People who build walking robots and small arms at home need a joint actuator: a metal-gear digital servo with a shaft on both faces, so that a U-bracket is carried at both ends. It is sold singly and in kits through the brand's own web shop. Most returns follow a jam or a fall, with stripped teeth or a burnt motor. Builders also turn joints by hand with the power off, past the working travel, and that must break nothing. Robots run indoors and dry. Customers fit the brackets themselves with a small cross-head screwdriver.

It must fit brackets, leads and horns that builders already own. We expect to sell 50,000 a year at about US$20, which leaves US$8 for making each one.

| Need | Target or limit |
|---|---|
| Body, without shafts | 40 x 20 x 40.5 mm; the plug may stand 1 mm proud |
| U-bracket | 51.4 mm inside; each arm has an 8 mm centre hole and four 2 mm tapping screws on a 14 mm circle |
| Body bracket, on the output face | up to 2 mm thick, with a 10 mm hole round the shaft; four 2 mm tapping screws at 34.8 x 15 mm, heads 4 x 1.6 mm; output 7.6 mm from the nearer pair, measured lengthwise |
| Output end | 25-tooth spline, 5.9 mm, M3 centre screw |
| Peak torque | 1.67 N m (17 kg cm) at 7.4 V |
| Lasting load | 0.55 N m (1.1 kg at 50 mm) |
| Speed, unloaded | 375 degrees/s at 7.4 V |
| Travel | 270 degrees for pulses of 500 to 2,500 µs |
| Return to a commanded angle | within 1 degree |
| Supply | 6 to 8.4 V, three-way plug, 2.0 mm pitch, 3 A |
| Jammed joint | one minute at full command without damage |
| Mass, with horns | 65 g at most |

---

## What the motor and the ratio must give

The body is 20 mm wide, so a motor can of 15.5 mm fits between 1.6 mm walls with about 0.5 mm to spare on each side. A brushed iron-core motor of that size, 20 mm long, turns at 19,500 rpm at 7.4 V. A coreless motor would be quicker to respond, but takes too much of an US$8 budget.

With ferrite magnets its winding would have 2.5 ohm and give 3.0 mN m per ampere, after 0.5 A for the motor's own drag. At the ratio of 304 chosen below, lifting the lasting load takes 0.55 / (304 x 0.8) = 2.3 mN m. That would be 1.25 A, and 1.25² x 2.5 = 3.9 W in the winding, where I allow 1.4 W.

The motor therefore has neodymium magnets and a winding of 1.4 ohm. It gives 3.4 mN m per ampere and draws at most 0.3 A unloaded, which fits its speed: (7.4 - 0.3 x 1.4) / 0.0034 = 2,050 rad/s, or about 19,500 rpm. The magnets are a grade for 150 °C, as the can may reach 95 °C. This motor will probably cost more, and samples have to show that it keeps to these figures.

At 8.4 V a stall would draw 8.4 / 1.4 = 6 A, twice what the plug allows. The controller therefore limits current to 2.35 A, which leaves (2.35 - 0.3) x 3.4 = 7 mN m. More would endanger the brass teeth.

Two targets now fix the ratio, with 80 % efficiency assumed:

- Torque: 1.67 / (0.007 x 0.8) = 298 at least.
- Speed: 19,500 x 6 / 375 = 312 at most.

I choose 51/9 x 48/10 x 45/13 x 42/13 = 304. It gives 1.70 N m and 385 degrees/s.

## Folding 304 : 1 into 40 mm

| Choice | Alternative | Why it loses |
|---|---|---|
| Four stages | Three stages | 6.7 : 1 each; a 13-tooth pinion of module 0.4 needs an 87-tooth wheel, 35 mm across |
| Gears folded onto two pins | One axis per gear, in a row | Centre distances add up to 37.8 mm; half the output wheel makes it 46.7 mm |
| Sensor on the output axis | Sensor on the motor | Loses the angle at power-off and misses the backlash |
| Potentiometer | Magnetic encoder | Costs more; one degree doesn't need it |
| Three-part case | Two halves | Needs a separate plate to hold motor and gears |

The first and third gears turn independently on one long pin at X = -1.4, measured from mid-case toward the plug. The second gear has its own short pin at X = -10.2. The output is at X = 9.8.

The motor is at X = -10.4, almost under the second gear's pin. A small hood in the case bridges the motor pinion and carries that pin on a post. The second wheel is a hat, hollowed to 8.4 mm, so that it sits over the hood instead of above it. The lower output bearing sits inside the output wheel for the same reason: height.

## Teeth that survive a jam

At 1.67 N m the output wheel's teeth carry 1.67 / 0.00855 = 195 N. That wheel is 17.7 mm across, and the cover leaves about 18 mm, so in brass more load can only be met by width and tooth shape. It is 4 mm wide: 195 / (4 x 0.4) = 122 MPa before tooth form. With the load on one tip I estimate 260 MPa, against 310 MPa yield for half-hard brass. This is still to be tested. A fall that forces a powered joint back loads them with (2.35 + 0.3) x 3.4 x 304 / 0.8 = 3,420 mN m, or 530 MPa, before any shock. They would bend, so a slipping coupling, or stronger wheels and pin, must come before release.

The last two stages have 25 degree teeth, because these are thicker at the root. Positive shift thickens the brass ones further. The first two stages are lightly loaded and keep 20 degrees.

The three pinions on the pins turn faster than the wheels they drive and have fewer teeth, so they are hardened steel. Each ends in turned-down stub teeth that bite into a round bore in its wheel. This needs no key if the bite holds, and the wheels need no hardening. At stall the third pinion's 13 crests, 0.03 mm deep and 1.8 mm long, press the brass with 207 / (13 x 0.03 x 1.8) = 295 MPa; their grip must be tested, and deepened if it slips.

## Pins and output bearings

At stall both meshes push the third gear the same way. If its bore bears on the long pin near its ends, the lower support takes about 110 N, 4.1 mm from the nearest load: 110 x 4.1 / 0.33 = 1,370 MPa in a 1.5 mm pin. That calls for a hardened dowel. Brass bushes spread the pins' load in the plastic at three of their four ends.

The output runs in two 6 x 10 x 2.5 ball bearings, 6.85 mm apart between centres. The tooth's full force is 219 N, and the lower bearing takes about 195 N of it. Its static rating must be confirmed for the make we buy. It sits on a hollow boss of the case, through which the potentiometer's shaft rises. The split tab on that shaft springs in a slot in the output gear, so it has no play.

There is no stop pin, and the potentiometer has no end stops. By hand the joint turns all the way round. Done slowly, this loads the teeth with only 0.3 x 3.4 x 304 / 0.8 = 388 mN m; for a quick jerk the rotor's inertia has yet to be worked out.

## Two faces for one bracket

The shaft ends 4.3 mm above the cover. The main horn puts its bracket face 1.2 mm beyond that. The horn also has to turn over the body bracket and its screw heads, so its disc is only 1.6 mm thick and its screw bosses are trimmed to a radius of 8.4 mm. Both clear by about 0.3 mm with a 2 mm bracket.

On the other side a pivot is moulded into the bottom cover, in line with the output. The idler horn has 0.15 mm of end play there. The two faces stand 51.35 to 51.5 mm apart with the output shaft down on its lower bearing; it can lift by another 0.15 mm.

## Pieces and processes at 50,000 a year

| Piece | Material | Process |
|---|---|---|
| Middle case, two covers, main horn | PA6-GF30 | Injection moulding |
| Idler horn | Acetal | Injection moulding |
| Output gear | Brass C360 | Turned, hobbed, slot milled, spline broached |
| Second and third wheel, motor pinion | Brass C360 | Turned, hobbed |
| First wheel | Stainless steel 304 | Blanked, reamed, hobbed |
| Three pinions | 42CrMo4 | Turned, bore sized, hobbed, hardened, phosphated |
| Pin bushes (3) | Brass C360 | Turned, knurled, bore sized |
| Control board | FR4, 1 mm | Etched, machine-placed |
| Motor, potentiometer, bearings, dowels, socket, screws | | Bought |

The volume pays for moulds, and one moulded deck sets the gear distances at the lower ends of the axes; the top cover has to match it at the upper ends. Moulding asks for 0.5 degree draft and even walls. Since draft and shrinkage make poor press fits, moulded bearing seats and cover joints grip by small crush ribs.

Brass wheels save machining time against steel, and the stress estimated at stall allows it, though a fall's doesn't. That choice follows from the cost aim.

## Board, plug and leads

The board lies flat in the lower seam, trapped between case and cover and placed by two keys. The socket hangs under it and stands 0.35 mm out of the front. Two leads run to the motor and three to the potentiometer. The latter have a loop of slack, so that all five can be soldered with the board outside the case. No lead crosses a moving joint.

A shunt measures the bridge current. After the heat of 3 s of stall the limit falls to 1 A. Less 0.3 A for drag, that still lifts 0.7 x 3.4 x 304 x 0.8 = 579 mN m, and heats a cold winding by only 1² x 1.4 = 1.4 W. At 95 °C copper has 1.3 times the resistance, which makes 1.8 W, and the magnets are about 8 % weaker, which leaves 530 mN m. Holding takes less, as friction helps.

Drag heats the motor too while it turns. Lowering the load takes hardly any current, so lifting and lowering by turns at 90 degrees/s makes 1.8 / 2 = 0.9 W in the winding and 0.5 W by drag, 1.4 W in all. At full speed drag alone makes 0.3 x 0.0034 x 2,050 = 2.1 W, and the motor needs rests.

## Closing it, and opening it again

1. Press the bush into the deck. Tilt the first gear in under the post and push the long pin through it.
2. Fit the motor from below and screw it from above. Screw in the potentiometer, solder the leads, then fit the board and bottom cover.
3. Add the short pin, second gear, lower bearing, output gear and third gear. Grease the train.
4. Lower the top cover, which holds the upper bearing and both pin ends. Drive four long screws from below.

With both horns off, removing those four screws frees the top cover and opens the train without disturbing the wiring; the bottom cover stays on by its crush ribs. The assembly is laid out in that state, so that the meshes can be seen.

## Check against the brief

| Target | Verdict |
|---|---|
| Body | Met: 40 x 20 x 40.5 mm; plug 0.35 mm proud |
| U-bracket | Met as drawn: with their end play the faces adjust from 51.35 to 51.65 mm; that leaves 0.05 mm, so the mouldings' tolerances have to be added up |
| Body bracket | Met: about 0.3 mm clear of the main horn |
| Output end | Met: 25 teeth, 5.9 mm, M3 |
| Peak torque | Not shown: 1.70 N m, 2 % over, rests on an assumed efficiency of 80 %, to be measured before the current limit is fixed; strength of teeth, long pin and lower bearing to be tested |
| Lasting load | Torque missed with the motor hot: 0.53 N m at the lasting limit of 1 A, if the train is 80 % efficient; the motor must give more torque for its heat, or be cooled better and allowed more current. Repeated lifting: nothing to spare on 1.4 W at 90 degrees/s, missed at full speed without rests, which the control code must impose. The motor's current and heat in lifting, the rests it needs, and its heat in holding are to be tested |
| Speed | To be tested: 385 degrees/s before the drag of the gears; if that takes over 0.13 A, the winding must change |
| Travel | The 330 degree track allows it; response to the pulses to be tested once the control code is written |
| Return within 1 degree | To be tested |
| Supply | Plug met; the 2.35 A limit, 0.65 A under its rating, is to be tested with the control code and the motor, which would otherwise draw 6 A at stall |
| Jammed joint | To be tested; the control code is still to be written. I estimate a 70 K rise at the can at 1 A, more as the winding warms |
| Mass | Met: 57 g |
| US$8 | Not costed; the iron-core motor, potentiometer, brass wheels and moulded case serve it, but the motor's neodymium magnets probably add to it, so every piece must be priced |

I accept these trade-offs, except the first two, which stay open until teeth and pin are strengthened, or spared by a slipping coupling, and tested:

- The brass teeth have little margin at stall, and depend on the current limit: 6 A would load them with 4.7 N m. Even at the limit, a motor with no drag at all would give 1.94 N m, or 302 MPa.
- The long pin is highly stressed.
- The broached spline needs a neck to run out into, which is the shaft's thinnest place.
- The first gear has to be tilted in by hand.
- Nothing is sealed, which suits dry rooms only.

design.py (build123d, millimetres) builds the pieces and their assembly, and ends with product, the parts list, where each made piece names the folder of its shop programs. Its other words: bodies: what moves as one, the first standing still; joins: how the copies of a body hold; joints: a tree, each at 0 in the pose drawn; lifts_off: kept on by its weight, or free to be pulled out; couples: gears, screws, belts and cables; cables: drawn only; order: each copy with the way it comes from, and how far; show: about six seconds of the product at work; stands: false if it is held, hung or bolted down; mounted: what a wall, door or bench holds; beside: lies by the product; part_of: the larger machine; yearly: how many are made in a year; spec: the ratings, loads, sizes and flows of such a product; turn: leaves its place by turning; drives: what moves each axis; tools: tool points with their payload. Part 1 of 2:

FILE: design.py
"""Double-shaft digital robot servo, 17 kg cm, 270 degrees.

It stands opened."""

import math
from collections import namedtuple

from build123d import *


# ---- Case. Heights count from the underside of the bottom cover.
CASE_L, CASE_W, CORNER_R = 40, 20, 1.5
CASE_H = 40.5  # closed
SEAM_Z, LEDGE_Z, RIM_Z, DECK_Z = 9.5, 27, 28.1, 26.4
DRAFT, SHUT_OFF_DRAFT = 0.5, 3
SEAM_BREAK, BASE_R, LEAD_IN = 0.15, 0.4, 0.3
RIM_INSET, RIM_T = 1, 0.8
PAD, PAD_R = 1.8, 0.5  # the corner pads reach this far past their holes
SCREW_X, SCREW_Y, SCREW_HOLE = 17.4, 7.5, 2.1
WALL, DECK_T, FLOOR_T, RIB_T = 1.6, 1.5, 1.4, 0.9
LIP_T, LIP_H = 0.8, 1  # the bottom cover's locating lip
JOINT_PLAY = 0.1  # a side, at rim and lip; two crush ribs at each corner take it up and centre the covers
COLUMN_R = 2  # round the case screws
NOOK_R, ROOT_R = 0.6, 0.4  # inside corners, upright and at the floor
HEAD_BORE, HEAD_DEPTH, HEAD_PAD_R = 3.4, 2, 2.5  # room for the screw heads
CEILING_Z = DECK_Z - DECK_T
CORNERS = [(sx * SCREW_X, sy * SCREW_Y) for sx in (1, -1) for sy in (1, -1)]

# ---- Gear train: 51/9 x 48/10 x 45/13 x 42/13 = 304 : 1. Teeth and pins are greased before the top cover goes on.
# The two loaded stages have 25 degree teeth, shifted so that the brass ones are thicker at the root. At 1.67 N m on the tip of a single tooth
# their roots bear 260 MPa, and 200 where one tooth really is alone; half-hard C360 yields at 310.
Gear = namedtuple("Gear", "module teeth shift pressure_angle thinned topped", defaults=[0])  # thinned: for backlash; topped: off the diameter, for a land
MOTOR_PINION, FIRST_WHEEL = Gear(0.3, 9, 0.4, 20, 0.03, 0.06), Gear(0.3, 51, -0.4, 20, 0.03)
FIRST_PINION, SECOND_WHEEL = Gear(0.3, 10, 0.4, 20, 0.02, 0.04), Gear(0.3, 48, -0.05, 20, 0.02)
SECOND_PINION, THIRD_WHEEL = Gear(0.3, 13, 0.2, 25, 0.01), Gear(0.3, 45, 0.1, 25, 0.01)
THIRD_PINION, OUTPUT_WHEEL = Gear(0.4, 13, 0.3, 25, 0.01), Gear(0.4, 42, 0.2, 25, 0.02, 0.04)
OUTPUT_X = 9.8  # the moulds hold the distances between the axes to 0.03
CENTRE_X = OUTPUT_X - 11.2  # long pin: first and third gear
REAR_X = CENTRE_X - 8.8  # short pin: second gear
MOTOR_X = CENTRE_X - 9

# Pins, and the flanged bushes that carry them.
PIN_D, LONG_PIN_L, SHORT_PIN_L = 1.5, 14, 10  # hardened, ISO 8734
PIN_BORE = 1.53  # sized; the quench moves so small a bore by 0.002, and with its phosphate it runs on the pin with 0.02 of play
BUSH_BORE = 1.51  # sized: the pins are a push fit in their bushes
BUSH_D, BUSH_L, BUSH_FLANGE_D, BUSH_FLANGE_T, BUSH_BOSS_D = 3, 1.8, 4, 0.3, 5
BUSH_GRIP = 0.03  # as turned; the knurl throws its crests up by 0.1 more
SEAT_PLAY, CRUSH, CRUSH_RIB_R, SEAT_RIBS = 0.02, 0.05, 0.25, 4  # a side: moulded seats grip by crush ribs
END_FLOAT, OUTPUT_FLOAT, EDGE = 0.25, 0.15, 0.1  # under the closed cover

# Each steel pinion ends in stub teeth, which bite into the reamed bore of its wheel.
STUB_GRIP, STUB_CHAMFER = 0.06, 0.2
FIRST_PINION_Z, FIRST_PINION_L = DECK_Z + BUSH_FLANGE_T, 3.5  # its stub's chamfer stands out under the thin wheel
FIRST_Z, FIRST_T, FIRST_BORE = FIRST_PINION_Z + STUB_CHAMFER, 0.8, 3
SECOND_Z, SECOND_T, SECOND_BORE = 28.6, 1.2, 4
HAT_D, HAT_H = 10.4, 4.6
HOLLOW_D, HOLLOW_H = 8.4, 3.2
SECOND_PINION_Z, SECOND_PINION_L = 31.6, 5.2
THIRD_Z, THIRD_T, THIRD_BORE = 34.4, 2.2, 5
THIRD_PINION_Z = FIRST_PINION_Z + FIRST_PINION_L
THIRD_PINION_L = THIRD_Z + THIRD_T - THIRD_PINION_Z
MOTOR_PINION_Z, MOTOR_PINION_L, MOTOR_PINION_BORE = 25.85, 2, 1.45

# ---- Output gear. Its heights count from its underside.
OUTPUT_Z = 30.1
BEARING_BORE, BEARING_D, BEARING_W, BEARING_RING = 6, 10, 2.5, 0.6  # MR106, open
BEARING_SEAT_D = BEARING_D + 0.005  # H6, a slip fit, so that no press goes through the balls
RELIEF_D, RELIEF_H = 8.4, 0.2  # clears the inner ring
WHEEL_TOP, TOOTH_CHAMFER = 4, 0.3
SHOULDER_D, SHOULDER_TOP = 6.5, 6.7
UNDERCUT_D, UNDERCUT_W = 5.7, 0.5
JOURNAL_D, JOURNAL_TOP = 5.99, 10.2
NECK_D, NECK_W = 5.2, 0.9
SPLINE_TEETH, SPLINE_D, SPLINE_ROOT_D, SPLINE_TOP, SPLINE_CHAMFER = 25, 5.9, 5.4, 14.7, 0.35  # 25T servo spline
SPLINE_LAND = 0.12
THREAD_D, THREAD_PITCH, THREAD_L, TAP_DRILL_L, COUNTERSINK_D = 3, 0.5, 5.8, 7.2, 3.5  # M3
SLOT_W, SLOT_L, SLOT_H = 1.6, 3.2, 2.4  # takes the potentiometer's tab, either way round

# ---- On and under the deck
HOOD_D, HOOD_Z, HOOD_T = 6.4, 28.1, 1  # bridges the motor pinion
HOOD_FRONT_X, WINDOW_X, PINION_ROOM_D = MOTOR_X + 1.1, MOTOR_X + 0.6, 4.2
POST_D, POST_BORE, SHORT_PIN_Z = 4, 1.48, 28.9  # the short pin is pressed into its post
LONG_PIN_Z = DECK_Z - BUSH_L
BOSS_BORE, BOSS_TOP = 3.6, OUTPUT_Z + BEARING_W - 0.1
GUSSET_ANGLES, GUSSET_FOOT_R, GUSSET_TOP_R, GUSSET_T = (0, 100, -100), 5.6, 3.5, 1.2
SEAT_D, SEAT_W = 8.6, 4
POCKET_PLAY, POCKET_T, POCKET_Z, POCKET_X = 0.1, 1, 15, MOTOR_X + 5

# ---- Motor, 15.5 mm can
MOTOR_Z, MOTOR_D, MOTOR_L = 23.8, 15.5, 20
MOTOR_BOSS_D, MOTOR_BOSS_H, MOTOR_SHAFT_D, MOTOR_SHAFT_IN = 5, 1, 1.5, 2.5
MOTOR_PILOT_D, MOTOR_PILOT_H = MOTOR_BOSS_D + 0.03, MOTOR_BOSS_H + 0.2  # closed all round: it sets the first mesh
MOTOR_SCREW_Y, MOTOR_THREAD, MOTOR_THREAD_L, MOTOR_SCREW_HOLE = 5, 1.6, 3.2, 1.8
KNURL_FLUTES, KNURL_DEPTH = 12, 0.12
MOTOR_TAB_Y, MOTOR_TAB_W, MOTOR_TAB_L, TAB_T = 5, 1.6, 1.8, 0.3

# ---- Potentiometer, 9 mm square with a mounting plate
POT_W, POT_H, POT_PLATE_T = 9, 4.4, 0.5
POT_SCREW_Y, POT_EAR_W, POT_EAR_HOLE, POT_BOSS_D = 6.1, 3, 1.6, 3  # the heads stay 0.85 off the walls
POT_BUSH_D, POT_BUSH_H, POT_SHAFT_D, POT_TAB_T, POT_TAB_L = 3.5, 2, 2.5, 1.64, 2.8
POT_SLIT_W, POT_SLIT_L = 0.5, 5  # the split tab springs in its slot, and leaves no play
POT_PIN_Y, POT_PIN_PITCH, POT_PIN_W, POT_PIN_L = -3, 2.5, 0.9, 2.2
POT_SHAFT_TOP = OUTPUT_Z + BEARING_W + RELIEF_H + SLOT_H - 0.4 - CEILING_Z
POT_PILOT_D, POT_PILOT_L = 1.15, 5.1

# ---- Socket: three ways at 2.0 in the PH outline, side entry, with 3 A contacts. It hangs under the board.
SOCKET_W, SOCKET_H, SOCKET_L, SOCKET_PITCH, SOCKET_WALL = 8, 4.8, 6, 2, 0.55
SOCKET_MOUTH_X, SOCKET_PIN_X = 20.35, 14.1
SOCKET_DEPTH, SOCKET_KEY_W, SOCKET_KEY_L = 4.8, 2.2, 3.4
SOCKET_SLIT_W, SOCKET_SLIT_Z, SOCKET_SLIT_L = 0.6, 2.9, 2  # in both side walls
SOCKET_PIN, SOCKET_PIN_Z, SOCKET_TAIL, SOCKET_HOLE = 0.5, 1.8, 2.6, 0.8
SOCKET_PLAY = 0.1

# ---- Board, trapped by its long edges in the seam, and placed by a key in each side wall
BOARD_T, BOARD_W, BOARD_X0, BOARD_X1 = 1, 18.2, -1.3, 14.9
NOSE_W, NOSE_X, BOARD_R, BOARD_PLAY = 10.4, 18.2, 0.5, 0.1
BOARD_KEYS, BOARD_KEY_R = [(6, side * (BOARD_W / 2 + BOARD_PLAY)) for side in (1, -1)], 0.75
MOTOR_PADS = [(0, 3.3), (0, -3.3)]
POT_PADS = [(9.6 + 2 * k, -6.9) for k in range(3)]
LEAD_HOLE, MOTOR_LEAD_D, POT_LEAD_D = 0.8, 1, 0.8
LOOP_Y, LOOP_Z, LOOP_R = 2.4, 16, 2.6  # slack in the potentiometer's leads, so that the board comes out to be soldered

# ---- Idler pivot, horns and top cover
IDLER_COLLAR_D, IDLER_COLLAR_H, IDLER_D, IDLER_L = 8, 3.35, 6, 5.5
IDLER_PILOT_D, IDLER_PILOT_L = 2.45, 5.8
HORN_D, HORN_HOLE_CIRCLE, BRACKET_PILOT_D, BRACKET_BOSS_R = 20, 14, 1.6, 2
HORN_HUB_D, HORN_H, HORN_SOCKET_H, HORN_SCREW_HOLE = 9, 4, 2.8, 3.2
HORN_GRIP = 0.005  # a side: it goes on and comes off by hand, and its screw keeps it
# The cover's front screws stand 10.7 from the output, and their heads (4 x 1.6, on a bracket of 2 at most) reach in to 8.7.
# The main horn's bosses pass 0.3 inside the heads and over the bracket, and its disc 0.3 over the heads.
HORN_T, HORN_BOSS_H, HORN_BOSS_REACH, HORN_RIB_T = 1.6, 3.2, 8.4, 1.6
IDLER_HORN_T, IDLER_HORN_BORE = 2, 6.2
ROOF_T, ROOF_R, ROOF_HOLE = 1.2, 0.8, 7.6
COVER_BOSS_R, BEARING_BOSS_D, COVER_RIB_H, CASE_PILOT_D, BRACKET_PILOT_L = 1.6, 12.4, 1.8, 1.4, 5.2
UPPER_BEARING_Z = OUTPUT_Z + SHOULDER_TOP + OUTPUT_FLOAT
COVER_BUSHES = [(CENTRE_X, THIRD_Z + THIRD_T + END_FLOAT + BUSH_FLANGE_T), (REAR_X, SECOND_PINION_Z + SECOND_PINION_L + END_FLOAT + BUSH_FLANGE_T)]

# ---- Screws: thread, head diameter, head height
MOTOR_SCREW, MOTOR_SCREW_L = (MOTOR_THREAD, 3.2, 1.3), 5
POT_SCREW, POT_SCREW_L = (1.4, 2.7, 1.16), 5
CASE_SCREW, CASE_SCREW_L = (1.7, 3.2, 1.4), 32
HORN_SCREW, HORN_SCREW_L = (THREAD_D, 5.6, 2.4), 6
IDLER_SCREW, IDLER_SCREW_L, IDLER_FLANGE_D, IDLER_FLANGE_T = (3, 5, 2), 5, 7, 0.6

UP = (Align.CENTER, Align.CENTER, Align.MIN)
DOWN = (Align.CENTER, Align.CENTER, Align.MAX)


def level(z):
    return Plane.XY.offset(z)


def polar(radius, degrees):
    return radius * math.cos(math.radians(degrees)), radius * math.sin(math.radians(degrees))


def lean(height):
    """How far a drafted wall moves in over that height."""
    return abs(height) * math.tan(math.radians(DRAFT))


def tip_d(gear):
    return gear.module * (gear.teeth + 2 + 2 * gear.shift) - gear.topped


def tooth_gaps(gear):
    """All gaps of an involute gear that has a tooth on +X."""
    alpha = math.radians(gear.pressure_angle)
    pitch_r = gear.module * gear.teeth / 2
    base_r, root_r = pitch_r * math.cos(alpha), pitch_r - (1.25 - gear.shift) * gear.module
    start_r, end_r = max(base_r, root_r), tip_d(gear) / 2 + 0.05
    middle = 180 / gear.teeth

    def flank(radius, side):
        roll = math.acos(min(1, base_r / radius))
        tooth = (math.pi / 2 + 2 * gear.shift * math.tan(alpha) - gear.thinned / gear.module) / gear.teeth
        tooth += math.tan(alpha) - alpha - math.tan(roll) + roll
        return polar(radius, middle + side * (middle - math.degrees(tooth)))

    with BuildSketch() as gap:
        with BuildLine():
            for side in (1, -1):
                Spline(*[flank(start_r + (end_r - start_r) * k / 4, side) for k in range(5)])
                if root_r < base_r:
                    Line(flank(root_r, side), flank(base_r, side))
            Line(flank(root_r, 1), flank(root_r, -1))
            Polyline(flank(end_r, 1), polar(end_r + gear.module, middle), flank(end_r, -1))
        make_face()
    with BuildSketch() as gaps:
        with PolarLocations(0, gear.teeth):
            add(gap.sketch)
    return gaps.sketch


def spline_corners(play=0.0):
    """The 25T serration, with a flute on +X."""
    tip_r, root_r, pitch = SPLINE_D / 2 + play, SPLINE_ROOT_D / 2 + play, 360 / SPLINE_TEETH
    tip, root = (math.degrees(SPLINE_LAND / 2 / radius) for radius in (tip_r, root_r))
    tooth = [(root_r, -root), (root_r, root), (tip_r, pitch / 2 - tip), (tip_r, pitch / 2 + tip)]
    return [polar(radius, k * pitch + angle) for k in range(SPLINE_TEETH) for radius, angle in tooth]


def section(points):
    """Half the section of a turned piece, from (diameter, height) points."""
    with BuildSketch(Plane.XZ) as half:
        Polygon(*[(d / 2, z) for d, z in points], align=None)
    return half.sketch


def drafted(outline, height, end_r=0.0):
    """A prism that narrows as it leaves its outline, upward or downward. end_r rounds its far end."""
    with BuildPart() as prism:
        extrude(outline, abs(height), dir=(0, 0, height))
        draft([f for f in prism.faces() if abs(f.normal_at().Z) < 0.5], level(outline.face().center().Z), math.copysign(DRAFT, height))
        if end_r:
            fillet(prism.edges().group_by(Axis.Z)[-1 if height > 0 else 0], end_r)
    return prism.part


def ribbed_seat(x, z, d, inside=False):
    """The section of a moulded seat round a bearing, or inside it."""
    way = -1 if inside else 1
    with BuildSketch(Plane((x, 0, z))) as seat:
        Circle(d / 2 + way * SEAT_PLAY)
        with PolarLocations(d / 2 + way * (CRUSH_RIB_R - CRUSH), SEAT_RIBS, start_angle=180 / SEAT_RIBS):
            Circle(CRUSH_RIB_R, mode=Mode.ADD if inside else Mode.SUBTRACT)
    return seat.sketch


def case_outline(z, inset=0.0):
    with BuildSketch(level(z)) as outline:
        RectangleRounded(CASE_L - 2 * inset, CASE_W - 2 * inset, max(CORNER_R - inset, 0.8))
    return outline.sketch


def ribbed_outline(z, inset, inside=False):
    """The section of the rebate that goes over a rim, or of the lip that goes inside a rebate."""
    centre = inset + (1 if inside else -1) * (CRUSH_RIB_R - JOINT_PLAY - CRUSH)
    with BuildSketch(level(z)) as outline:
        add(case_outline(0, inset))
        with Locations(*[(x, math.copysign(CASE_W / 2 - centre, y)) for x, y in CORNERS], *[(math.copysign(CASE_L / 2 - centre, x), y) for x, y in CORNERS]):
            Circle(CRUSH_RIB_R, mode=Mode.ADD if inside else Mode.SUBTRACT)
    return outline.sketch


def room_outline(z, inset, reach, radius):
    """The inside of a case part. A column fills each corner, to that reach past its screw."""
    with BuildSketch(level(z)) as room:
        Rectangle(CASE_L - 2 * inset, CASE_W - 2 * inset)
        with GridLocations(CASE_L, CASE_W, 2, 2):
            RectangleRounded(CASE_L - 2 * (SCREW_X - reach), CASE_W - 2 * (SCREW_Y - reach), radius, mode=Mode.SUBTRACT)
        fillet([v for v in room.vertices() if abs(v.X) > CASE_L / 2 - inset - 0.01 or abs(v.Y) > CASE_W / 2 - inset - 0.01], NOOK_R)
    return room.sketch


def pocket_outline():
    """The wall between motor and board."""
    with BuildSketch(level(CEILING_Z)) as wall:
        with Locations((POCKET_X, 0)):
            Rectangle(POCKET_T, CASE_W - WALL, align=(Align.MIN, Align.CENTER))
        with Locations((MOTOR_X, 0)):
            Circle(MOTOR_D / 2 + POCKET_PLAY + POCKET_T)
            Circle(MOTOR_D / 2 + POCKET_PLAY, mode=Mode.SUBTRACT)
        with Locations((POCKET_X, 0)):
            Rectangle(CASE_L, CASE_W, align=(Align.MAX, Align.CENTER), mode=Mode.SUBTRACT)
    return wall.sketch


def pot_boss_outline(side):
    with BuildSketch(level(CEILING_Z)) as boss:
        with Locations((OUTPUT_X, side * POT_SCREW_Y)):
            Circle(POT_BOSS_D / 2)
        with Locations((OUTPUT_X, side * (POT_SCREW_Y + POT_BOSS_D / 2))):
            Rectangle(RIB_T, POT_BOSS_D)
    return boss.sketch


def pinion_window():
    """The motor pinion's room, and the opening in which the first wheel meets it. Both lie within the motor's pilot bore."""
    with BuildPart() as window:
        with BuildSketch(level(MOTOR_Z + MOTOR_PILOT_H)):
            with Locations((MOTOR_X, 0)):
                Circle(MOTOR_PILOT_D / 2)
            with Locations((WINDOW_X, 0)):
                Rectangle(HOOD_D, HOOD_D, align=(Align.MAX, Align.CENTER), mode=Mode.SUBTRACT)
        extrude(amount=HOOD_Z - MOTOR_Z - MOTOR_PILOT_H, taper=SHUT_OFF_DRAFT)
        with BuildSketch(level(MOTOR_Z)):
            with Locations((MOTOR_X, 0)):
                Circle(PINION_ROOM_D / 2)
        extrude(amount=HOOD_Z - MOTOR_Z, taper=DRAFT)
    return window.part


def socket_window():
    """The notch in the bottom cover's front wall."""
    with BuildPart() as window:
        with BuildSketch(level(SEAM_Z - SOCKET_H - SOCKET_PLAY)):
            with Locations((CASE_L / 2, 0)):
                Rectangle(3 * WALL, SOCKET_W + 2 * SOCKET_PLAY)
        extrude(amount=SOCKET_H + SOCKET_PLAY + LIP_H, taper=-2 * DRAFT)
    return window.part


def make_middle_case():
    with BuildPart() as case:
        # Walls, and the rim that locates the top cover
        add(drafted(case_outline(SEAM_Z), LEDGE_Z - SEAM_Z))
        chamfer(case.edges().group_by(Axis.Z)[0] + case.edges().group_by(Axis.Z)[-1], SEAM_BREAK)
        add(drafted(case_outline(LEDGE_Z, RIM_INSET), RIM_Z - LEDGE_Z))
        chamfer(case.edges().group_by(Axis.Z)[-1], LEAD_IN)
        add(drafted(room_outline(RIM_Z, RIM_INSET + RIM_T, PAD, PAD_R), DECK_Z - RIM_Z), mode=Mode.SUBTRACT)

        # Chamber, and the rebate for lip and board
        add(drafted(room_outline(SEAM_Z, WALL, COLUMN_R, COLUMN_R), CEILING_Z - SEAM_Z, ROOT_R), mode=Mode.SUBTRACT)
        extrude(case_outline(SEAM_Z, WALL - LIP_T), LIP_H, mode=Mode.SUBTRACT)
        chamfer(case.faces().sort_by(Axis.Z)[0].inner_wires()[0].edges(), 2 * EDGE)
        with Locations(*[(x, y, SEAM_Z) for x, y in BOARD_KEYS]):
            Cone(BOARD_KEY_R - LEAD_IN, BOARD_KEY_R, LEAD_IN, align=UP)
        with Locations(*[(x, y, SEAM_Z + LEAD_IN) for x, y in BOARD_KEYS]):
            Cylinder(BOARD_KEY_R, LIP_H - LEAD_IN, align=UP)

        # Motor pocket and seat
        add(drafted(pocket_outline(), POCKET_Z - CEILING_Z))
        with BuildSketch(level(MOTOR_Z)):
            with Locations((MOTOR_X, 0)):
                Circle(SEAT_D / 2)
                Rectangle(SEAT_W, CASE_W - WALL)
            with Locations((CENTRE_X, 0)):
                Circle(BUSH_BOSS_D / 2)
        extrude(amount=DECK_T)

        # Potentiometer bosses
        for side in (1, -1):
            add(drafted(pot_boss_outline(side), -POT_H))
        with Locations(*[(OUTPUT_X, side * POT_SCREW_Y, CEILING_Z - POT_H) for side in (1, -1)]):
            Cone(POT_PILOT_D / 2, POT_PILOT_D / 2 - lean(POT_PILOT_L), POT_PILOT_L, align=UP, mode=Mode.SUBTRACT)

        # Hood over the motor pinion, with the post for the short pin
        with BuildSketch(level(DECK_Z)):
            with Locations((MOTOR_X, 0)):
                Circle(HOOD_D / 2)
            with Locations((HOOD_FRONT_X, 0)):
                Rectangle(HOOD_D, HOOD_D, align=(Align.MIN, Align.CENTER), mode=Mode.SUBTRACT)
        extrude(amount=HOOD_Z + HOOD_T - DECK_Z, taper=DRAFT)
        with BuildSketch(level(HOOD_Z)):
            with Locations((REAR_X, 0)):
                Circle(POST_D / 2)
        extrude(amount=SECOND_PINION_Z - HOOD_Z, taper=DRAFT)
        add(pinion_window(), mode=Mode.SUBTRACT)
        with Locations((MOTOR_X, 0, MOTOR_Z)):
            Cylinder(MOTOR_PILOT_D / 2, MOTOR_PILOT_H, align=UP, mode=Mode.SUBTRACT)
            Cone(MOTOR_PILOT_D / 2 + LEAD_IN, MOTOR_PILOT_D / 2 - LEAD_IN, 2 * LEAD_IN, align=UP, mode=Mode.SUBTRACT)
        with Locations((REAR_X, 0, SECOND_PINION_Z)):
            CounterSinkHole(POST_BORE / 2, POST_BORE / 2 + LEAD_IN, SECOND_PINION_Z - SHORT_PIN_Z, 90)

        # Hollow boss for the lower bearing; the gussets' tops carry its inner ring
        boss_r = BEARING_BORE / 2 + CRUSH + SEAT_PLAY
        with Locations((OUTPUT_X, 0, OUTPUT_Z)):
            Cone(boss_r + lean(OUTPUT_Z - DECK_Z), boss_r, OUTPUT_Z - DECK_Z, align=DOWN)
        extrude(ribbed_seat(OUTPUT_X, OUTPUT_Z, BEARING_BORE, inside=True), BOSS_TOP - OUTPUT_Z)
        revolve(section([(2 * boss_r, BOSS_TOP - LEAD_IN), (2 * boss_r, BOSS_TOP), (2 * (boss_r - LEAD_IN), BOSS_TOP)]).moved(Pos(OUTPUT_X, 0)),
                Axis((OUTPUT_X, 0, 0), (0, 0, 1)), mode=Mode.SUBTRACT)
        for angle in GUSSET_ANGLES:
            for z, radius, thick in ((DECK_Z, GUSSET_FOOT_R, GUSSET_T), (OUTPUT_Z, GUSSET_TOP_R, GUSSET_T - 0.2)):
                with BuildSketch(level(z)):
                    with Locations(Location((OUTPUT_X, 0), angle)):
                        Rectangle(radius, thick, align=(Align.MIN, Align.CENTER))
            loft()
        with BuildSketch(level(CEILING_Z)):
            with Locations((OUTPUT_X, 0)):
                Circle(BOSS_BORE / 2)
        extrude(amount=BOSS_TOP - CEILING_Z, taper=DRAFT, mode=Mode.SUBTRACT)

        # Bush seat, motor screws and case screws
        with Locations((CENTRE_X, 0, DECK_Z)):
            Hole(BUSH_D / 2, BUSH_L)
        with Locations(*[(MOTOR_X, side * MOTOR_SCREW_Y, DECK_Z) for side in (1, -1)]):
            Hole(MOTOR_SCREW_HOLE / 2, DECK_Z - MOTOR_Z)
        with Locations(*[(x, y, RIM_Z) for x, y in CORNERS]):
            Cone(SCREW_HOLE / 2 + lean(RIM_Z - SEAM_Z), SCREW_HOLE / 2, RIM_Z - SEAM_Z, align=DOWN, mode=Mode.SUBTRACT)
            Cone(SCREW_HOLE / 2 - EDGE, SCREW_HOLE / 2 + EDGE, 2 * EDGE, align=DOWN, mode=Mode.SUBTRACT)
    return case.part


def make_bottom_cover():
    with BuildPart() as cover:
        # Tray, with the lip that is pushed into the middle case
        add(drafted(case_outline(SEAM_Z), -SEAM_Z, BASE_R))
        chamfer(cover.edges().group_by(Axis.Z)[-1], SEAM_BREAK)
        lip_inset = WALL - LIP_T + JOINT_PLAY
        extrude(case_outline(SEAM_Z, lip_inset), LIP_H)
        chamfer(cover.edges().group_by(Axis.Z)[-1], 2 * EDGE)
        extrude(ribbed_outline(SEAM_Z, lip_inset, inside=True), LIP_H - LEAD_IN)
        step_z = HEAD_DEPTH + FLOOR_T
        add(drafted(room_outline(SEAM_Z + LIP_H, WALL, COLUMN_R, COLUMN_R), step_z - SEAM_Z - LIP_H), mode=Mode.SUBTRACT)
        add(drafted(room_outline(step_z, WALL + lean(SEAM_Z + LIP_H - step_z), HEAD_PAD_R, HEAD_PAD_R), -HEAD_DEPTH, ROOT_R), mode=Mode.SUBTRACT)

        # The lip stops at the board; the socket looks out through the front wall
        with Locations(((BOARD_X0 + BOARD_X1) / 2, 0, SEAM_Z)):
            Box(BOARD_X1 - BOARD_X0 + 2 * BOARD_PLAY, CASE_W, LIP_H, align=UP, mode=Mode.SUBTRACT)
        add(socket_window(), mode=Mode.SUBTRACT)

        # Idler pivot, in line with the output
        with Locations((OUTPUT_X, 0, 0)):
            Cone(IDLER_COLLAR_D / 2 - lean(IDLER_COLLAR_H), IDLER_COLLAR_D / 2, IDLER_COLLAR_H, align=DOWN)
            Cylinder(IDLER_D / 2, IDLER_L, align=DOWN)
        chamfer(cover.edges().group_by(Axis.Z)[0], LEAD_IN)
        with Locations((OUTPUT_X, 0, -IDLER_L)):
            Cone(IDLER_PILOT_D / 2, IDLER_PILOT_D / 2 - lean(IDLER_PILOT_L), IDLER_PILOT_L, align=UP, mode=Mode.SUBTRACT)

        # Case screws, sunk from below
        with Locations(*CORNERS):
            Cylinder(HEAD_BORE / 2, HEAD_DEPTH, align=UP, mode=Mode.SUBTRACT)
            Cone(SCREW_HOLE / 2 - lean(SEAM_Z), SCREW_HOLE / 2, SEAM_Z + LIP_H, align=UP, mode=Mode.SUBTRACT)
    return cover.part


def make_top_cover():
    """Shuts over the rim, and holds the far ends of both pins and of the output shaft"""
    roof_z, pilot_z, inset = CASE_H - ROOF_T, CASE_H - BRACKET_PILOT_L, RIM_INSET - JOINT_PLAY
    with BuildPart() as cover:
        add(drafted(case_outline(LEDGE_Z, lean(LEDGE_Z - SEAM_Z)), CASE_H - LEDGE_Z, ROOF_R))
        extrude(ribbed_outline(LEDGE_Z, inset), RIM_Z - LEDGE_Z, mode=Mode.SUBTRACT)
        extrude(case_outline(LEDGE_Z, inset - 2 * EDGE), 4 * EDGE, taper=45, mode=Mode.SUBTRACT)
        add(drafted(room_outline(RIM_Z, inset, COVER_BOSS_R, COVER_BOSS_R), pilot_z - RIM_Z), mode=Mode.SUBTRACT)
        add(drafted(room_outline(pilot_z, inset + lean(pilot_z - RIM_Z), BRACKET_BOSS_R, BRACKET_BOSS_R), roof_z - pilot_z, ROOT_R), mode=Mode.SUBTRACT)

        # Bosses for bearing and bushes, tied to the walls by ribs
        with BuildSketch(level(roof_z)):
            Rectangle(CASE_L - 2 * RIM_T, RIB_T)
            with Locations((OUTPUT_X, 0), (CENTRE_X, 0), (REAR_X, 0)):
                Rectangle(RIB_T, CASE_W - 2 * RIM_T)
        extrude(amount=-COVER_RIB_H)
        with Locations((OUTPUT_X, 0, UPPER_BEARING_Z)):
            Cone(BEARING_BOSS_D / 2, BEARING_BOSS_D / 2 + lean(BEARING_W), BEARING_W, align=UP)
            Cone(BEARING_D / 2 + LEAD_IN, BEARING_D / 2 - LEAD_IN, 2 * LEAD_IN, align=UP, mode=Mode.SUBTRACT)
            Cylinder(ROOF_HOLE / 2, CASE_H - UPPER_BEARING_Z, align=UP, mode=Mode.SUBTRACT)
        extrude(ribbed_seat(OUTPUT_X, UPPER_BEARING_Z, BEARING_D), BEARING_W, mode=Mode.SUBTRACT)
        for x, z in COVER_BUSHES:
            with Locations((x, 0, z)):
                Cone(BUSH_BOSS_D / 2, BUSH_BOSS_D / 2 + lean(roof_z - z), roof_z - z, align=UP)
                Cylinder(BUSH_D / 2, roof_z - z, align=UP, mode=Mode.SUBTRACT)

        # Pilot holes: case screws from below, bracket screws from above
        with Locations(*[(x, y, RIM_Z) for x, y in CORNERS]):
            Cone(CASE_PILOT_D / 2, CASE_PILOT_D / 2 - lean(pilot_z - RIM_Z), pilot_z - RIM_Z, align=UP, mode=Mode.SUBTRACT)
        with Locations(*[(x, y, CASE_H) for x, y in CORNERS]):
            Cone(BRACKET_PILOT_D / 2 - lean(BRACKET_PILOT_L), BRACKET_PILOT_D / 2, BRACKET_PILOT_L, align=DOWN, mode=Mode.SUBTRACT)
    return cover.part


def make_output_gear():
    wheel_d, spline_z, slot_z = tip_d(OUTPUT_WHEEL), JOURNAL_TOP + NECK_W, BEARING_W + RELIEF_H
    with BuildPart() as gear:
        revolve(section([
            (0, slot_z), (RELIEF_D, slot_z), (RELIEF_D, BEARING_W), (BEARING_SEAT_D, BEARING_W),
            (BEARING_SEAT_D, LEAD_IN), (BEARING_SEAT_D + 2 * LEAD_IN, 0), (wheel_d, 0),
            (wheel_d, WHEEL_TOP - TOOTH_CHAMFER), (wheel_d - 4 * TOOTH_CHAMFER, WHEEL_TOP), (SHOULDER_D, WHEEL_TOP),
            (SHOULDER_D, SHOULDER_TOP), (UNDERCUT_D, SHOULDER_TOP), (UNDERCUT_D, SHOULDER_TOP + UNDERCUT_W),
            (JOURNAL_D, SHOULDER_TOP + UNDERCUT_W), (JOURNAL_D, JOURNAL_TOP - LEAD_IN), (JOURNAL_D - 2 * LEAD_IN, JOURNAL_TOP),
            (NECK_D, JOURNAL_TOP), (NECK_D, spline_z),
            (SPLINE_D, spline_z), (SPLINE_D, SPLINE_TOP - SPLINE_CHAMFER), (SPLINE_D - 2 * SPLINE_CHAMFER, SPLINE_TOP), (0, SPLINE_TOP),
        ]), Axis.Z)
        extrude(tooth_gaps(OUTPUT_WHEEL), WHEEL_TOP, mode=Mode.SUBTRACT)
        with BuildSketch(level(spline_z)):
            Circle(SPLINE_D)
            Polygon(*spline_corners(0.002), align=None, mode=Mode.SUBTRACT)
        extrude(amount=SPLINE_TOP - spline_z, mode=Mode.SUBTRACT)
        with Locations((0, 0, SPLINE_TOP)):
            CounterSinkHole(THREAD_D / 2, COUNTERSINK_D / 2, THREAD_L, 90)
            Hole((THREAD_D - THREAD_PITCH) / 2, TAP_DRILL_L)
        with BuildSketch(level(slot_z)):
            SlotOverall(SLOT_L, SLOT_W)
        extrude(amount=SLOT_H, mode=Mode.SUBTRACT)
        chamfer(gear.faces().filter_by(Plane.XY).filter_by_position(Axis.Z, slot_z - 0.01, slot_z + 0.01)[0].inner_wires()[0].edges(), LEAD_IN)
    return gear.part


def make_first_wheel():
    with BuildPart() as wheel:
        Cylinder(tip_d(FIRST_WHEEL) / 2, FIRST_T, align=UP)
        with Locations((0, 0, FIRST_T)):
            CounterSinkHole(FIRST_BORE / 2, FIRST_BORE / 2 + EDGE, counter_sink_angle=90)
        extrude(tooth_gaps(FIRST_WHEEL), FIRST_T, mode=Mode.SUBTRACT)
    return wheel.part


def make_second_wheel():
    wheel_d = tip_d(SECOND_WHEEL)
    with BuildPart() as wheel:
        revolve(section([
            (HOLLOW_D, 0), (wheel_d, 0), (wheel_d, SECOND_T), (HAT_D, SECOND_T), (HAT_D, HAT_H - LEAD_IN), (HAT_D - 2 * LEAD_IN, HAT_H),
            (SECOND_BORE + 2 * STUB_CHAMFER, HAT_H), (SECOND_BORE, HAT_H - STUB_CHAMFER), (SECOND_BORE, HOLLOW_H), (HOLLOW_D, HOLLOW_H),
        ]), Axis.Z)
        extrude(tooth_gaps(SECOND_WHEEL), SECOND_T, mode=Mode.SUBTRACT)
    return wheel.part


def make_third_wheel():
    with BuildPart() as wheel:
        Cylinder(tip_d(THIRD_WHEEL) / 2, THIRD_T, align=UP)
        Hole(THIRD_BORE / 2)
        chamfer(wheel.edges().filter_by(GeomType.CIRCLE).group_by(Axis.Z)[0].sort_by(SortBy.RADIUS)[0], STUB_CHAMFER)
        extrude(tooth_gaps(THIRD_WHEEL), THIRD_T, mode=Mode.SUBTRACT)
    return wheel.part


def pinion(gear, length, wheel_bore, stub_l):
    """A steel pinion, stub end up. Its teeth are chamfered where they slide into mesh, and its bore at both mouths."""
    blank_d, stub_d, mouth_d = tip_d(gear), wheel_bore + STUB_GRIP, PIN_BORE + 2 * LEAD_IN
    with BuildPart() as part:
        revolve(section([
            (PIN_BORE, LEAD_IN), (mouth_d, 0), (blank_d - 2 * STUB_CHAMFER, 0), (blank_d, STUB_CHAMFER), (blank_d, length - stub_l), (stub_d, length - stub_l),
            (stub_d, length - STUB_CHAMFER), (stub_d - 2 * STUB_CHAMFER, length), (mouth_d, length), (PIN_BORE, length - LEAD_IN),
        ]), Axis.Z)
        extrude(tooth_gaps(gear), length, mode=Mode.SUBTRACT)
    return part.part


FIRST_PINION_SIZES = (FIRST_PINION, FIRST_PINION_L, FIRST_BORE, FIRST_T + STUB_CHAMFER)
SECOND_PINION_SIZES = (SECOND_PINION, SECOND_PINION_L, SECOND_BORE, SECOND_Z + HAT_H - SECOND_PINION_Z)
THIRD_PINION_SIZES = (THIRD_PINION, THIRD_PINION_L, THIRD_BORE, THIRD_T)


def make_first_pinion():
    return pinion(*FIRST_PINION_SIZES)


def make_second_pinion():
    return pinion(*SECOND_PINION_SIZES)


def make_third_pinion():
    return pinion(*THIRD_PINION_SIZES)


def make_motor_pinion():
    with BuildPart() as part:
        Cylinder(tip_d(MOTOR_PINION) / 2, MOTOR_PINION_L, align=UP)
        Hole(MOTOR_PINION_BORE / 2)
        chamfer(part.edges().filter_by(GeomType.CIRCLE).group_by(Axis.Z)[0].sort_by(SortBy.RADIUS)[0], 2 * EDGE)
        extrude(tooth_gaps(MOTOR_PINION), MOTOR_PINION_L, mode=Mode.SUBTRACT)
    return part.part


def make_pin_bush():
    """The flange stands on z = 0 and is the gear's thrust face. The body is knurled."""
    body_d = BUSH_D + BUSH_GRIP
    with BuildPart() as bush:
        revolve(section([
            (BUSH_BORE, -BUSH_L), (body_d - 2 * LEAD_IN, -BUSH_L), (body_d, LEAD_IN - BUSH_L), (body_d, 0), (BUSH_FLANGE_D, 0),
            (BUSH_FLANGE_D, BUSH_FLANGE_T), (BUSH_BORE + 2 * LEAD_IN, BUSH_FLANGE_T), (BUSH_BORE, BUSH_FLANGE_T - LEAD_IN),
        ]), Axis.Z)
    return bush.part


def make_main_horn():
    """The bracket's face lies on z = 0, the splined hub points up"""
    with BuildPart() as horn:
        with PolarLocations(HORN_HOLE_CIRCLE / 2, 4):
            Cone(BRACKET_BOSS_R + lean(HORN_BOSS_H), BRACKET_BOSS_R, HORN_BOSS_H, align=UP)
        with BuildSketch():
            with PolarLocations(0, 2, angular_range=180):
                Rectangle(HORN_HOLE_CIRCLE, HORN_RIB_T)
        extrude(amount=HORN_BOSS_H)
        Cone(HORN_BOSS_REACH, HORN_BOSS_REACH - lean(HORN_H), HORN_H, align=UP, mode=Mode.INTERSECT)
        Cone(HORN_D / 2, HORN_D / 2 - lean(HORN_T), HORN_T, align=UP)
        Cone(HORN_HUB_D / 2, HORN_HUB_D / 2 - 2 * lean(HORN_H), HORN_H, align=UP)
        with BuildSketch(level(HORN_H)):
            Polygon(*spline_corners(-HORN_GRIP), align=None)
        extrude(amount=-HORN_SOCKET_H, mode=Mode.SUBTRACT)
        with Locations((0, 0, HORN_H)):
            CounterSinkHole(HORN_SCREW_HOLE / 2, SPLINE_D / 2 + LEAD_IN, counter_sink_angle=120)
        with PolarLocations(HORN_HOLE_CIRCLE / 2, 4):
            Hole(BRACKET_PILOT_D / 2)
    return horn.part


def make_idler_horn():
    """Turns freely on the idler pivot, either way up; the pivot's chamfer leads it on"""
    with BuildPart() as horn:
        Cone(HORN_D / 2, HORN_D / 2 - lean(IDLER_HORN_T), IDLER_HORN_T, align=UP)
        Hole(IDLER_HORN_BORE / 2)
        with PolarLocations(HORN_HOLE_CIRCLE / 2, 4):
            Hole(BRACKET_PILOT_D / 2)
    return horn.part


BOARD_OUTLINE = [
    (BOARD_X0, -BOARD_W / 2), (BOARD_X1, -BOARD_W / 2), (BOARD_X1, -NOSE_W / 2), (NOSE_X, -NOSE_W / 2),
    (NOSE_X, NOSE_W / 2), (BOARD_X1, NOSE_W / 2), (BOARD_X1, BOARD_W / 2), (BOARD_X0, BOARD_W / 2),
]


def make_control_board():
    with BuildPart() as board:
        with BuildSketch() as outline:
            Polygon(*BOARD_OUTLINE, align=None)
            fillet(outline.vertices(), BOARD_R)
            with Locations(*BOARD_KEYS):
                Circle(BOARD_KEY_R + BOARD_PLAY, mode=Mode.SUBTRACT)
        extrude(amount=BOARD_T)
        with Locations(*MOTOR_PADS, *POT_PADS):
            Hole(LEAD_HOLE / 2)
        with Locations((SOCKET_PIN_X, 0)):
            with GridLocations(0, SOCKET_PITCH, 1, 3):
                Hole(SOCKET_HOLE / 2)
    return board.part


# ---- Bought parts

def make_socket():
    """The middle pin's tail stands on the origin; the body hangs below z = 0 and opens toward +X."""
    mouth = SOCKET_MOUTH_X - SOCKET_PIN_X
    front = (Align.MAX, Align.CENTER, Align.MAX)
    with BuildPart() as socket:
        with Locations((mouth, 0, 0)):
            Box(SOCKET_L, SOCKET_W, SOCKET_H, align=front)
        with Locations((mouth, 0, -SOCKET_WALL)):
            Box(SOCKET_DEPTH, SOCKET_W - 2 * SOCKET_WALL, SOCKET_H - 2 * SOCKET_WALL, align=front, mode=Mode.SUBTRACT)
            Box(SOCKET_KEY_L, SOCKET_KEY_W, SOCKET_H, align=front, mode=Mode.SUBTRACT)
        with Locations((mouth, 0, -SOCKET_SLIT_Z)):
            Box(SOCKET_SLIT_L, SOCKET_W, SOCKET_SLIT_W, align=front, mode=Mode.SUBTRACT)
        with Locations((0, 0, -SOCKET_PIN_Z)):
            with GridLocations(0, SOCKET_PITCH, 1, 3):
                Box(SOCKET_PIN, SOCKET_PIN, SOCKET_PIN_Z + SOCKET_TAIL, align=UP)
                Box(mouth - 1.5, SOCKET_PIN, SOCKET_PIN, align=(Align.MIN, Align.CENTER, Align.MIN))
    return socket.part


def make_motor():
    with BuildPart() as motor:
        Cylinder(MOTOR_D / 2, MOTOR_L, align=DOWN)
        fillet(motor.edges().filter_by(GeomType.CIRCLE), 0.5)
        Cylinder(MOTOR_BOSS_D / 2, MOTOR_BOSS_H, align=UP)
        Hole(MOTOR_SHAFT_D / 2 + 0.02, MOTOR_SHAFT_IN)
        with GridLocations(0, 2 * MOTOR_SCREW_Y, 1, 2):
            Hole(MOTOR_THREAD / 2, MOTOR_THREAD_L)
        with Locations((0, 0, -MOTOR_L)):
            Cylinder(MOTOR_BOSS_D / 2, MOTOR_BOSS_H, align=DOWN)
            with GridLocations(0, 2 * MOTOR_TAB_Y, 1, 2):
                Box(TAB_T, MOTOR_TAB_W, MOTOR_TAB_L, align=DOWN)
    return motor.part


def make_motor_shaft():
    with BuildPart() as shaft:
        with Locations((0, 0, -MOTOR_SHAFT_IN)):
            Cylinder(MOTOR_SHAFT_D / 2, MOTOR_SHAFT_IN + MOTOR_PINION_Z + MOTOR_PINION_L - MOTOR_Z, align=UP)
        chamfer(shaft.edges().group_by(Axis.Z)[-1], 2 * EDGE)
        with BuildSketch(level(MOTOR_PINION_Z - MOTOR_Z)):
            with PolarLocations(MOTOR_SHAFT_D / 2, KNURL_FLUTES):
                RegularPolygon(KNURL_DEPTH, 4)
        extrude(amount=MOTOR_PINION_L, mode=Mode.SUBTRACT)
    return shaft.part


def make_potentiometer():
    with BuildPart() as pot:
        with BuildSketch():
            RectangleRounded(POT_W, POT_W, 0.6)
        extrude(amount=-POT_H)
        with BuildSketch(level(-POT_H)):
            RectangleRounded(POT_W, POT_W, 0.6)
            SlotCenterToCenter(2 * POT_SCREW_Y, POT_EAR_W, rotation=90)
            with GridLocations(0, 2 * POT_SCREW_Y, 1, 2):
                Circle(POT_EAR_HOLE / 2, mode=Mode.SUBTRACT)
        extrude(amount=-POT_PLATE_T)
        Cylinder(POT_BUSH_D / 2, POT_BUSH_H, align=UP)
        Hole(POT_SHAFT_D / 2 + 0.02, POT_H / 2)
        with Locations((0, POT_PIN_Y, -POT_H - POT_PLATE_T)):
            with GridLocations(POT_PIN_PITCH, 0, 3, 1):
                Box(POT_PIN_W, TAB_T, POT_PIN_L, align=DOWN)
    return pot.part


def make_potentiometer_shaft():
    with BuildPart() as shaft:
        with Locations((0, 0, -POT_H / 2)):
            Cylinder(POT_SHAFT_D / 2, POT_SHAFT_TOP + POT_H / 2, align=UP)
        with Locations((0, 0, POT_SHAFT_TOP)):
            with GridLocations(0, POT_TAB_T + POT_SHAFT_D, 1, 2):
                Box(POT_SHAFT_D, POT_SHAFT_D, POT_TAB_L, align=DOWN, mode=Mode.SUBTRACT)
        chamfer(shaft.edges().group_by(Axis.Z)[-1].filter_by(GeomType.LINE), 2 * EDGE)
        with Locations((0, 0, POT_SHAFT_TOP)):
            Box(POT_SHAFT_D, POT_SLIT_W, POT_SLIT_L, align=DOWN, mode=Mode.SUBTRACT)
    return shaft.part


def make_bearing_inner_ring():
    with BuildPart() as ring:
        Cylinder(BEARING_BORE / 2 + BEARING_RING, BEARING_W, align=UP)
        Hole(BEARING_BORE / 2)
    return ring.part


def make_bearing_outer_ring():
    with BuildPart() as ring:
        Cylinder(BEARING_D / 2, BEARING_W, align=UP)
        chamfer(ring.edges().filter_by(GeomType.CIRCLE), EDGE)
        Hole(BEARING_BORE / 2 + BEARING_RING + 0.04)
        with Locations((0, 0, 0), (0, 0, BEARING_W)):
            Cylinder(BEARING_D / 2 - BEARING_RING, 2 * EDGE, mode=Mode.SUBTRACT)
    return ring.part


def dowel(length):
    with BuildPart() as pin:
        Cylinder(PIN_D / 2, length, align=UP)
        chamfer(pin.edges().filter_by(GeomType.CIRCLE), PIN_D / 10)
    return pin.part


def make_long_pin():
    return dowel(LONG_PIN_L)


def make_short_pin():
    return dowel(SHORT_PIN_L)


def pan_screw(sizes, length, tapping=False):
    """A cross-recessed pan head screw."""
    d, head_d, head_h = sizes
    with BuildPart() as screw:
        Cylinder(head_d / 2, head_h, align=UP)
        fillet(screw.edges().group_by(Axis.Z)[-1], head_h / 2)
        Cylinder(d / 2, length, align=DOWN)
        chamfer(screw.edges().group_by(Axis.Z)[0], 0.4 * d if tapping else d / 8)
        with BuildSketch(level(head_h)):
            Rectangle(head_d / 2, d / 5)
            Rectangle(d / 5, head_d / 2)
        extrude(amount=-head_h / 2, mode=Mode.SUBTRACT)
    return screw.part


def make_motor_screw():
    return pan_screw(MOTOR_SCREW, MOTOR_SCREW_L)


def make_potentiometer_screw():
    return pan_screw(POT_SCREW, POT_SCREW_L, tapping=True)


def make_case_screw():
    return pan_screw(CASE_SCREW, CASE_SCREW_L, tapping=True)


def make_horn_screw():
    return pan_screw(HORN_SCREW, HORN_SCREW_L)


def make_idler_screw():
    with BuildPart() as screw:
        add(pan_screw(IDLER_SCREW, IDLER_SCREW_L, tapping=True))
        Cylinder(IDLER_FLANGE_D / 2, IDLER_FLANGE_T, align=UP)
    return screw.part


# ---- Assembly. The idler pivot ends at the floor.

def point(x, y, z):
    return [x, y, z + IDLER_L]


def at(x, y, z, turn=0, over=False):
    """A place in the servo: turned about Z, and upside down if over."""
    return Location(point(x, y, z)) * Rotation(0, 0, turn) * Rotation(180 * over, 0, 0)


def lying(x, y, sizes, length):
    d, head_d, _ = sizes
    return Location((x, y, head_d / 2)) * Rotation(-90 + math.degrees(math.atan((head_d - d) / 2 / length)), 0, 0)

COVER_ASIDE = Location((-58, -11.5, CASE_H), (0, 0, 90)) * Rotation(180, 0, 0)
HORN_ROW_Y, MAIN_HORN_X, IDLER_HORN_X = 21.3, -18, 3
SCREW_ROW_X, SCREW_ROW_Y, SCREW_ROW_PITCH = -71, 5, -3.5
HORN_SCREW_ASIDE, IDLER_SCREW_ASIDE = (-41, -27), (-41, -18)

if __name__ == "__main__":
    bush, inner_ring, outer_ring = make_pin_bush(), make_bearing_inner_ring(), make_bearing_outer_ring()
    motor_screw, pot_screw, case_screw = make_motor_screw(), make_potentiometer_screw(), make_case_screw()
    assembly = Compound(children=[
        at(0, 0, 0) * make_middle_case(),  # Middle case-1
        at(0, 0, 0) * make_bottom_cover(),  # Bottom cover-1
        at(CENTRE_X, 0, DECK_Z) * bush,  # Pin bush-1
        at(CENTRE_X, 0, LONG_PIN_Z) * make_long_pin(),  # Long pin-1
        at(REAR_X, 0, SHORT_PIN_Z) * make_short_pin(),  # Short pin-1
        at(MOTOR_X, 0, MOTOR_Z) * make_motor(),  # Motor-1
        at(MOTOR_X, 0, MOTOR_Z) * make_motor_shaft(),  # Motor shaft-1
        at(MOTOR_X, 0, MOTOR_PINION_Z, 180) * make_motor_pinion(),  # Motor pinion-1
        *[at(MOTOR_X, side * MOTOR_SCREW_Y, DECK_Z) * motor_screw for side in (1, -1)],  # Motor screw
        at(CENTRE_X, 0, FIRST_Z, 180) * make_first_wheel(),  # First wheel-1
        at(CENTRE_X, 0, FIRST_PINION_Z + FIRST_PINION_L, 180 / FIRST_PINION.teeth, over=True) * make_first_pinion(),  # First pinion-1
        at(REAR_X, 0, SECOND_Z) * make_second_wheel(),  # Second wheel-1
        at(REAR_X, 0, SECOND_PINION_Z + SECOND_PINION_L, 180, over=True) * make_second_pinion(),  # Second pinion-1
        at(CENTRE_X, 0, THIRD_Z, 180) * make_third_wheel(),  # Third wheel-1
        at(CENTRE_X, 0, THIRD_PINION_Z, 180) * make_third_pinion(),  # Third pinion-1
        at(OUTPUT_X, 0, OUTPUT_Z) * make_output_gear(),  # Output gear-1
        at(OUTPUT_X, 0, OUTPUT_Z) * inner_ring,  # Bearing inner ring-1
        at(OUTPUT_X, 0, OUTPUT_Z) * outer_ring,  # Bearing outer ring-1
        at(OUTPUT_X, 0, CEILING_Z) * make_potentiometer(),  # Potentiometer-1
        at(OUTPUT_X, 0, CEILING_Z) * make_potentiometer_shaft(),  # Potentiometer shaft-1
        *[at(OUTPUT_X, side * POT_SCREW_Y, CEILING_Z - POT_H - POT_PLATE_T, over=True) * pot_screw for side in (1, -1)],  # Potentiometer screw
        at(0, 0, SEAM_Z) * make_control_board(),  # Control board-1
        at(SOCKET_PIN_X, 0, SEAM_Z) * make_socket(),  # Socket-1
        COVER_ASIDE * make_top_cover(),  # Top cover-1
        *[COVER_ASIDE * Location((x, 0, z), (180, 0, 0)) * bush for x, z in COVER_BUSHES],  # Pin bush
        COVER_ASIDE * Location((OUTPUT_X, 0, UPPER_BEARING_Z)) * inner_ring,  # Bearing inner ring-2
        COVER_ASIDE * Location((OUTPUT_X, 0, UPPER_BEARING_Z)) * outer_ring,  # Bearing outer ring-2
        *[lying(SCREW_ROW_X + k * SCREW_ROW_PITCH, SCREW_ROW_Y, CASE_SCREW, CASE_SCREW_L) * case_screw for k in range(4)],  # Case screw
        Location((MAIN_HORN_X, HORN_ROW_Y, 0)) * make_main_horn(),  # Main horn-1
        Location((IDLER_HORN_X, HORN_ROW_Y, 0)) * make_idler_horn(),  # Idler horn-1
        Location((*HORN_SCREW_ASIDE, HORN_SCREW[2]), (180, 0, 0)) * make_horn_screw(),  # Horn screw-1
        Location((*IDLER_SCREW_ASIDE, IDLER_SCREW[2]), (180, 0, 0)) * make_idler_screw(),  # Idler screw-1
    ])

Z, UNDER = [0, 0, 1], [0, 0, -1]
TILT = 24  # the first gear is slipped under the hood at this angle
MOTOR = "brushed DC motor 15.5 x 20, neodymium magnets for 150 C, 1.4 ohm, 3.4 mN m per ampere, 19500 rpm and at most 0.3 A unloaded at 7.4 V, knurled 1.5 shaft"
POT = "servo potentiometer 9 mm, 5k linear, 330 degree track, no end stops, split spring tab"
BEARING = "ball bearing MR106 open 6 x 10 x 2.5"


def made(folder, material, finish):
    return {"folder": folder, "material": material, "finish": finish}


def mesh(follows, drive, pinion_copy, pinion_gear, wheel_copy, wheel_gear):
    return {"follows": follows, "drive": drive, "ratio": -wheel_gear.teeth / pinion_gear.teeth, "between": [pinion_copy, wheel_copy]}


product = {
    "name": "Double-shaft digital robot servo, 17 kg cm, 270 degrees, with its top cover taken off",
    "yearly": 50000,
    "pieces": {
        "Middle case": made("middle_case", "PA6-GF30", "black plastic"),
        "Bottom cover": made("bottom_cover", "PA6-GF30", "black plastic"),
        "Top cover": made("top_cover", "PA6-GF30", "black plastic"),
        "Output gear": made("output_gear", "brass C360", "brass"),
        "Third wheel": made("third_wheel", "brass C360", "brass"),
        "Second wheel": made("second_wheel", "brass C360", "brass"),
        "First wheel": made("first_wheel", "stainless steel 304", "stainless steel"),
        "Third pinion": made("third_pinion", "alloy steel 42CrMo4", "grey phosphated steel"),
        "Second pinion": made("second_pinion", "alloy steel 42CrMo4", "grey phosphated steel"),
        "First pinion": made("first_pinion", "alloy steel 42CrMo4", "grey phosphated steel"),
        "Motor pinion": made("motor_pinion", "brass C360", "brass"),
        "Pin bush": made("pin_bush", "brass C360", "brass"),
        "Main horn": made("main_horn", "PA6-GF30", "black plastic"),
        "Idler horn": made("idler_horn", "acetal (POM)", "black plastic"),
        "Control board": made("control_board", "FR4", "green"),
        "Motor": {"bought": MOTOR, "material": "steel", "finish": "zinc steel", "grams": 20,
                  "threads": [{"male": False, "d": MOTOR_THREAD, "pitch": 0.35, "from": [0, y, 0], "to": [0, y, -MOTOR_THREAD_L]} for y in (MOTOR_SCREW_Y, -MOTOR_SCREW_Y)]},
        "Motor shaft": {"bought": MOTOR, "material": "steel", "finish": "steel", "grams": 0.09},
        "Potentiometer": {"bought": POT, "material": "PBT", "finish": "dark green plastic", "grams": 1.2},
        "Potentiometer shaft": {"bought": POT, "material": "steel", "finish": "steel", "grams": 0.4},
        "Bearing inner ring": {"bought": BEARING, "material": "steel", "finish": "steel", "grams": 0.2},
        "Bearing outer ring": {"bought": BEARING, "material": "steel", "finish": "steel", "grams": 0.4},
        "Socket": {"bought": "TE HPI 440055-3 header, 3 ways, 2.0 pitch, side entry, 3 A", "material": "PA66", "finish": "white plastic", "grams": 0.2},
        "Long pin": {"bought": "hardened dowel pin 1.5 m6 x 14, steel, ISO 8734", "material": "steel", "finish": "steel", "grams": 0.19},
        "Short pin": {"bought": "hardened dowel pin 1.5 m6 x 10, steel, ISO 8734", "material": "steel", "finish": "steel", "grams": 0.14},
        "Motor screw": {"bought": "ISO7045 M1.6x5"},  # with a thread-locking patch
        "Potentiometer screw": {"bought": "TAPPING 1.4x5"},
        "Case screw": {"bought": "TAPPING 1.7x32"},
        "Horn screw": {"bought": "ISO7045 M3x6"},  # with a thread-locking patch
        "Idler screw": {"bought": "flanged tapping screw 3 x 5, flange 7", "material": "steel", "finish": "zinc steel", "grams": 0.6,
                        "threads": [{"male": True, "d": IDLER_SCREW[0], "pitch": -1.1, "from": [0, 0, 0], "to": [0, 0, -IDLER_SCREW_L]}]},
    },
    "bodies": {
        "case": ["Middle case-1"],
        "output": ["Output gear-1", "Bearing outer ring-1", "Potentiometer shaft-1"],  # closed, the upper inner ring and the main horn turn too
        "third gear": ["Third wheel-1", "Third pinion-1"],
        "second gear": ["Second wheel-1", "Second pinion-1"],
        "first gear": ["First wheel-1", "First pinion-1"],
        "rotor": ["Motor shaft-1", "Motor pinion-1"],
    },
    "joins": [
        ["Bottom cover-1", "Middle case-1", "press"],  # the lip's ribs only locate it; in use the four case screws clamp it
        ["Pin bush-1", "Middle case-1", "press"],
        ["Long pin-1", "Middle case-1", "rests"],  # pushed through its bush to the floor; the top cover shuts it in
        ["Short pin-1", "Middle case-1", "press"],  # to the floor of its post; the top cover shuts it in
        ["Bearing inner ring-1", "Middle case-1", "press"],
        ["Motor pinion-1", "Motor shaft-1", "press"],
        ["First pinion-1", "First wheel-1", "press"],
        ["Second pinion-1", "Second wheel-1", "press"],
        ["Third pinion-1", "Third wheel-1", "press"],
        ["Socket-1", "Control board-1", "solder"],
        ["Pin bush-2", "Top cover-1", "press"],
        ["Pin bush-3", "Top cover-1", "press"],
        ["Bearing outer ring-2", "Top cover-1", "press"],  # closed, the output gear's shoulder keeps it in its seat
    ],
    "joints": [
        {"name": "output", "type": "hinge", "on": "case", "moves": "output", "at": point(OUTPUT_X, 0, OUTPUT_Z), "axis": Z, "range": [-135, 135]},  # the controller's; unpowered it turns all round
        {"name": "third gear", "type": "hinge", "on": "case", "moves": "third gear", "at": point(CENTRE_X, 0, THIRD_Z), "axis": Z,
         "lifts_off": True},  # until the top cover is on
        {"name": "second gear", "type": "hinge", "on": "case", "moves": "second gear", "at": point(REAR_X, 0, SECOND_PINION_Z), "axis": Z},
        {"name": "first gear", "type": "hinge", "on": "case", "moves": "first gear", "at": point(CENTRE_X, 0, FIRST_Z), "axis": Z},
        {"name": "rotor", "type": "hinge", "on": "case", "moves": "rotor", "at": point(MOTOR_X, 0, MOTOR_Z), "axis": Z},
    ],
    "couples": [
        mesh("third gear", "output", "Third pinion-1", THIRD_PINION, "Output gear-1", OUTPUT_WHEEL),
        mesh("second gear", "third gear", "Second pinion-1", SECOND_PINION, "Third wheel-1", THIRD_WHEEL),
        mesh("first gear", "second gear", "First pinion-1", FIRST_PINION, "Second wheel-1", SECOND_WHEEL),
        mesh("rotor", "first gear", "Motor pinion-1", MOTOR_PINION, "First wheel-1", FIRST_WHEEL),
    ],
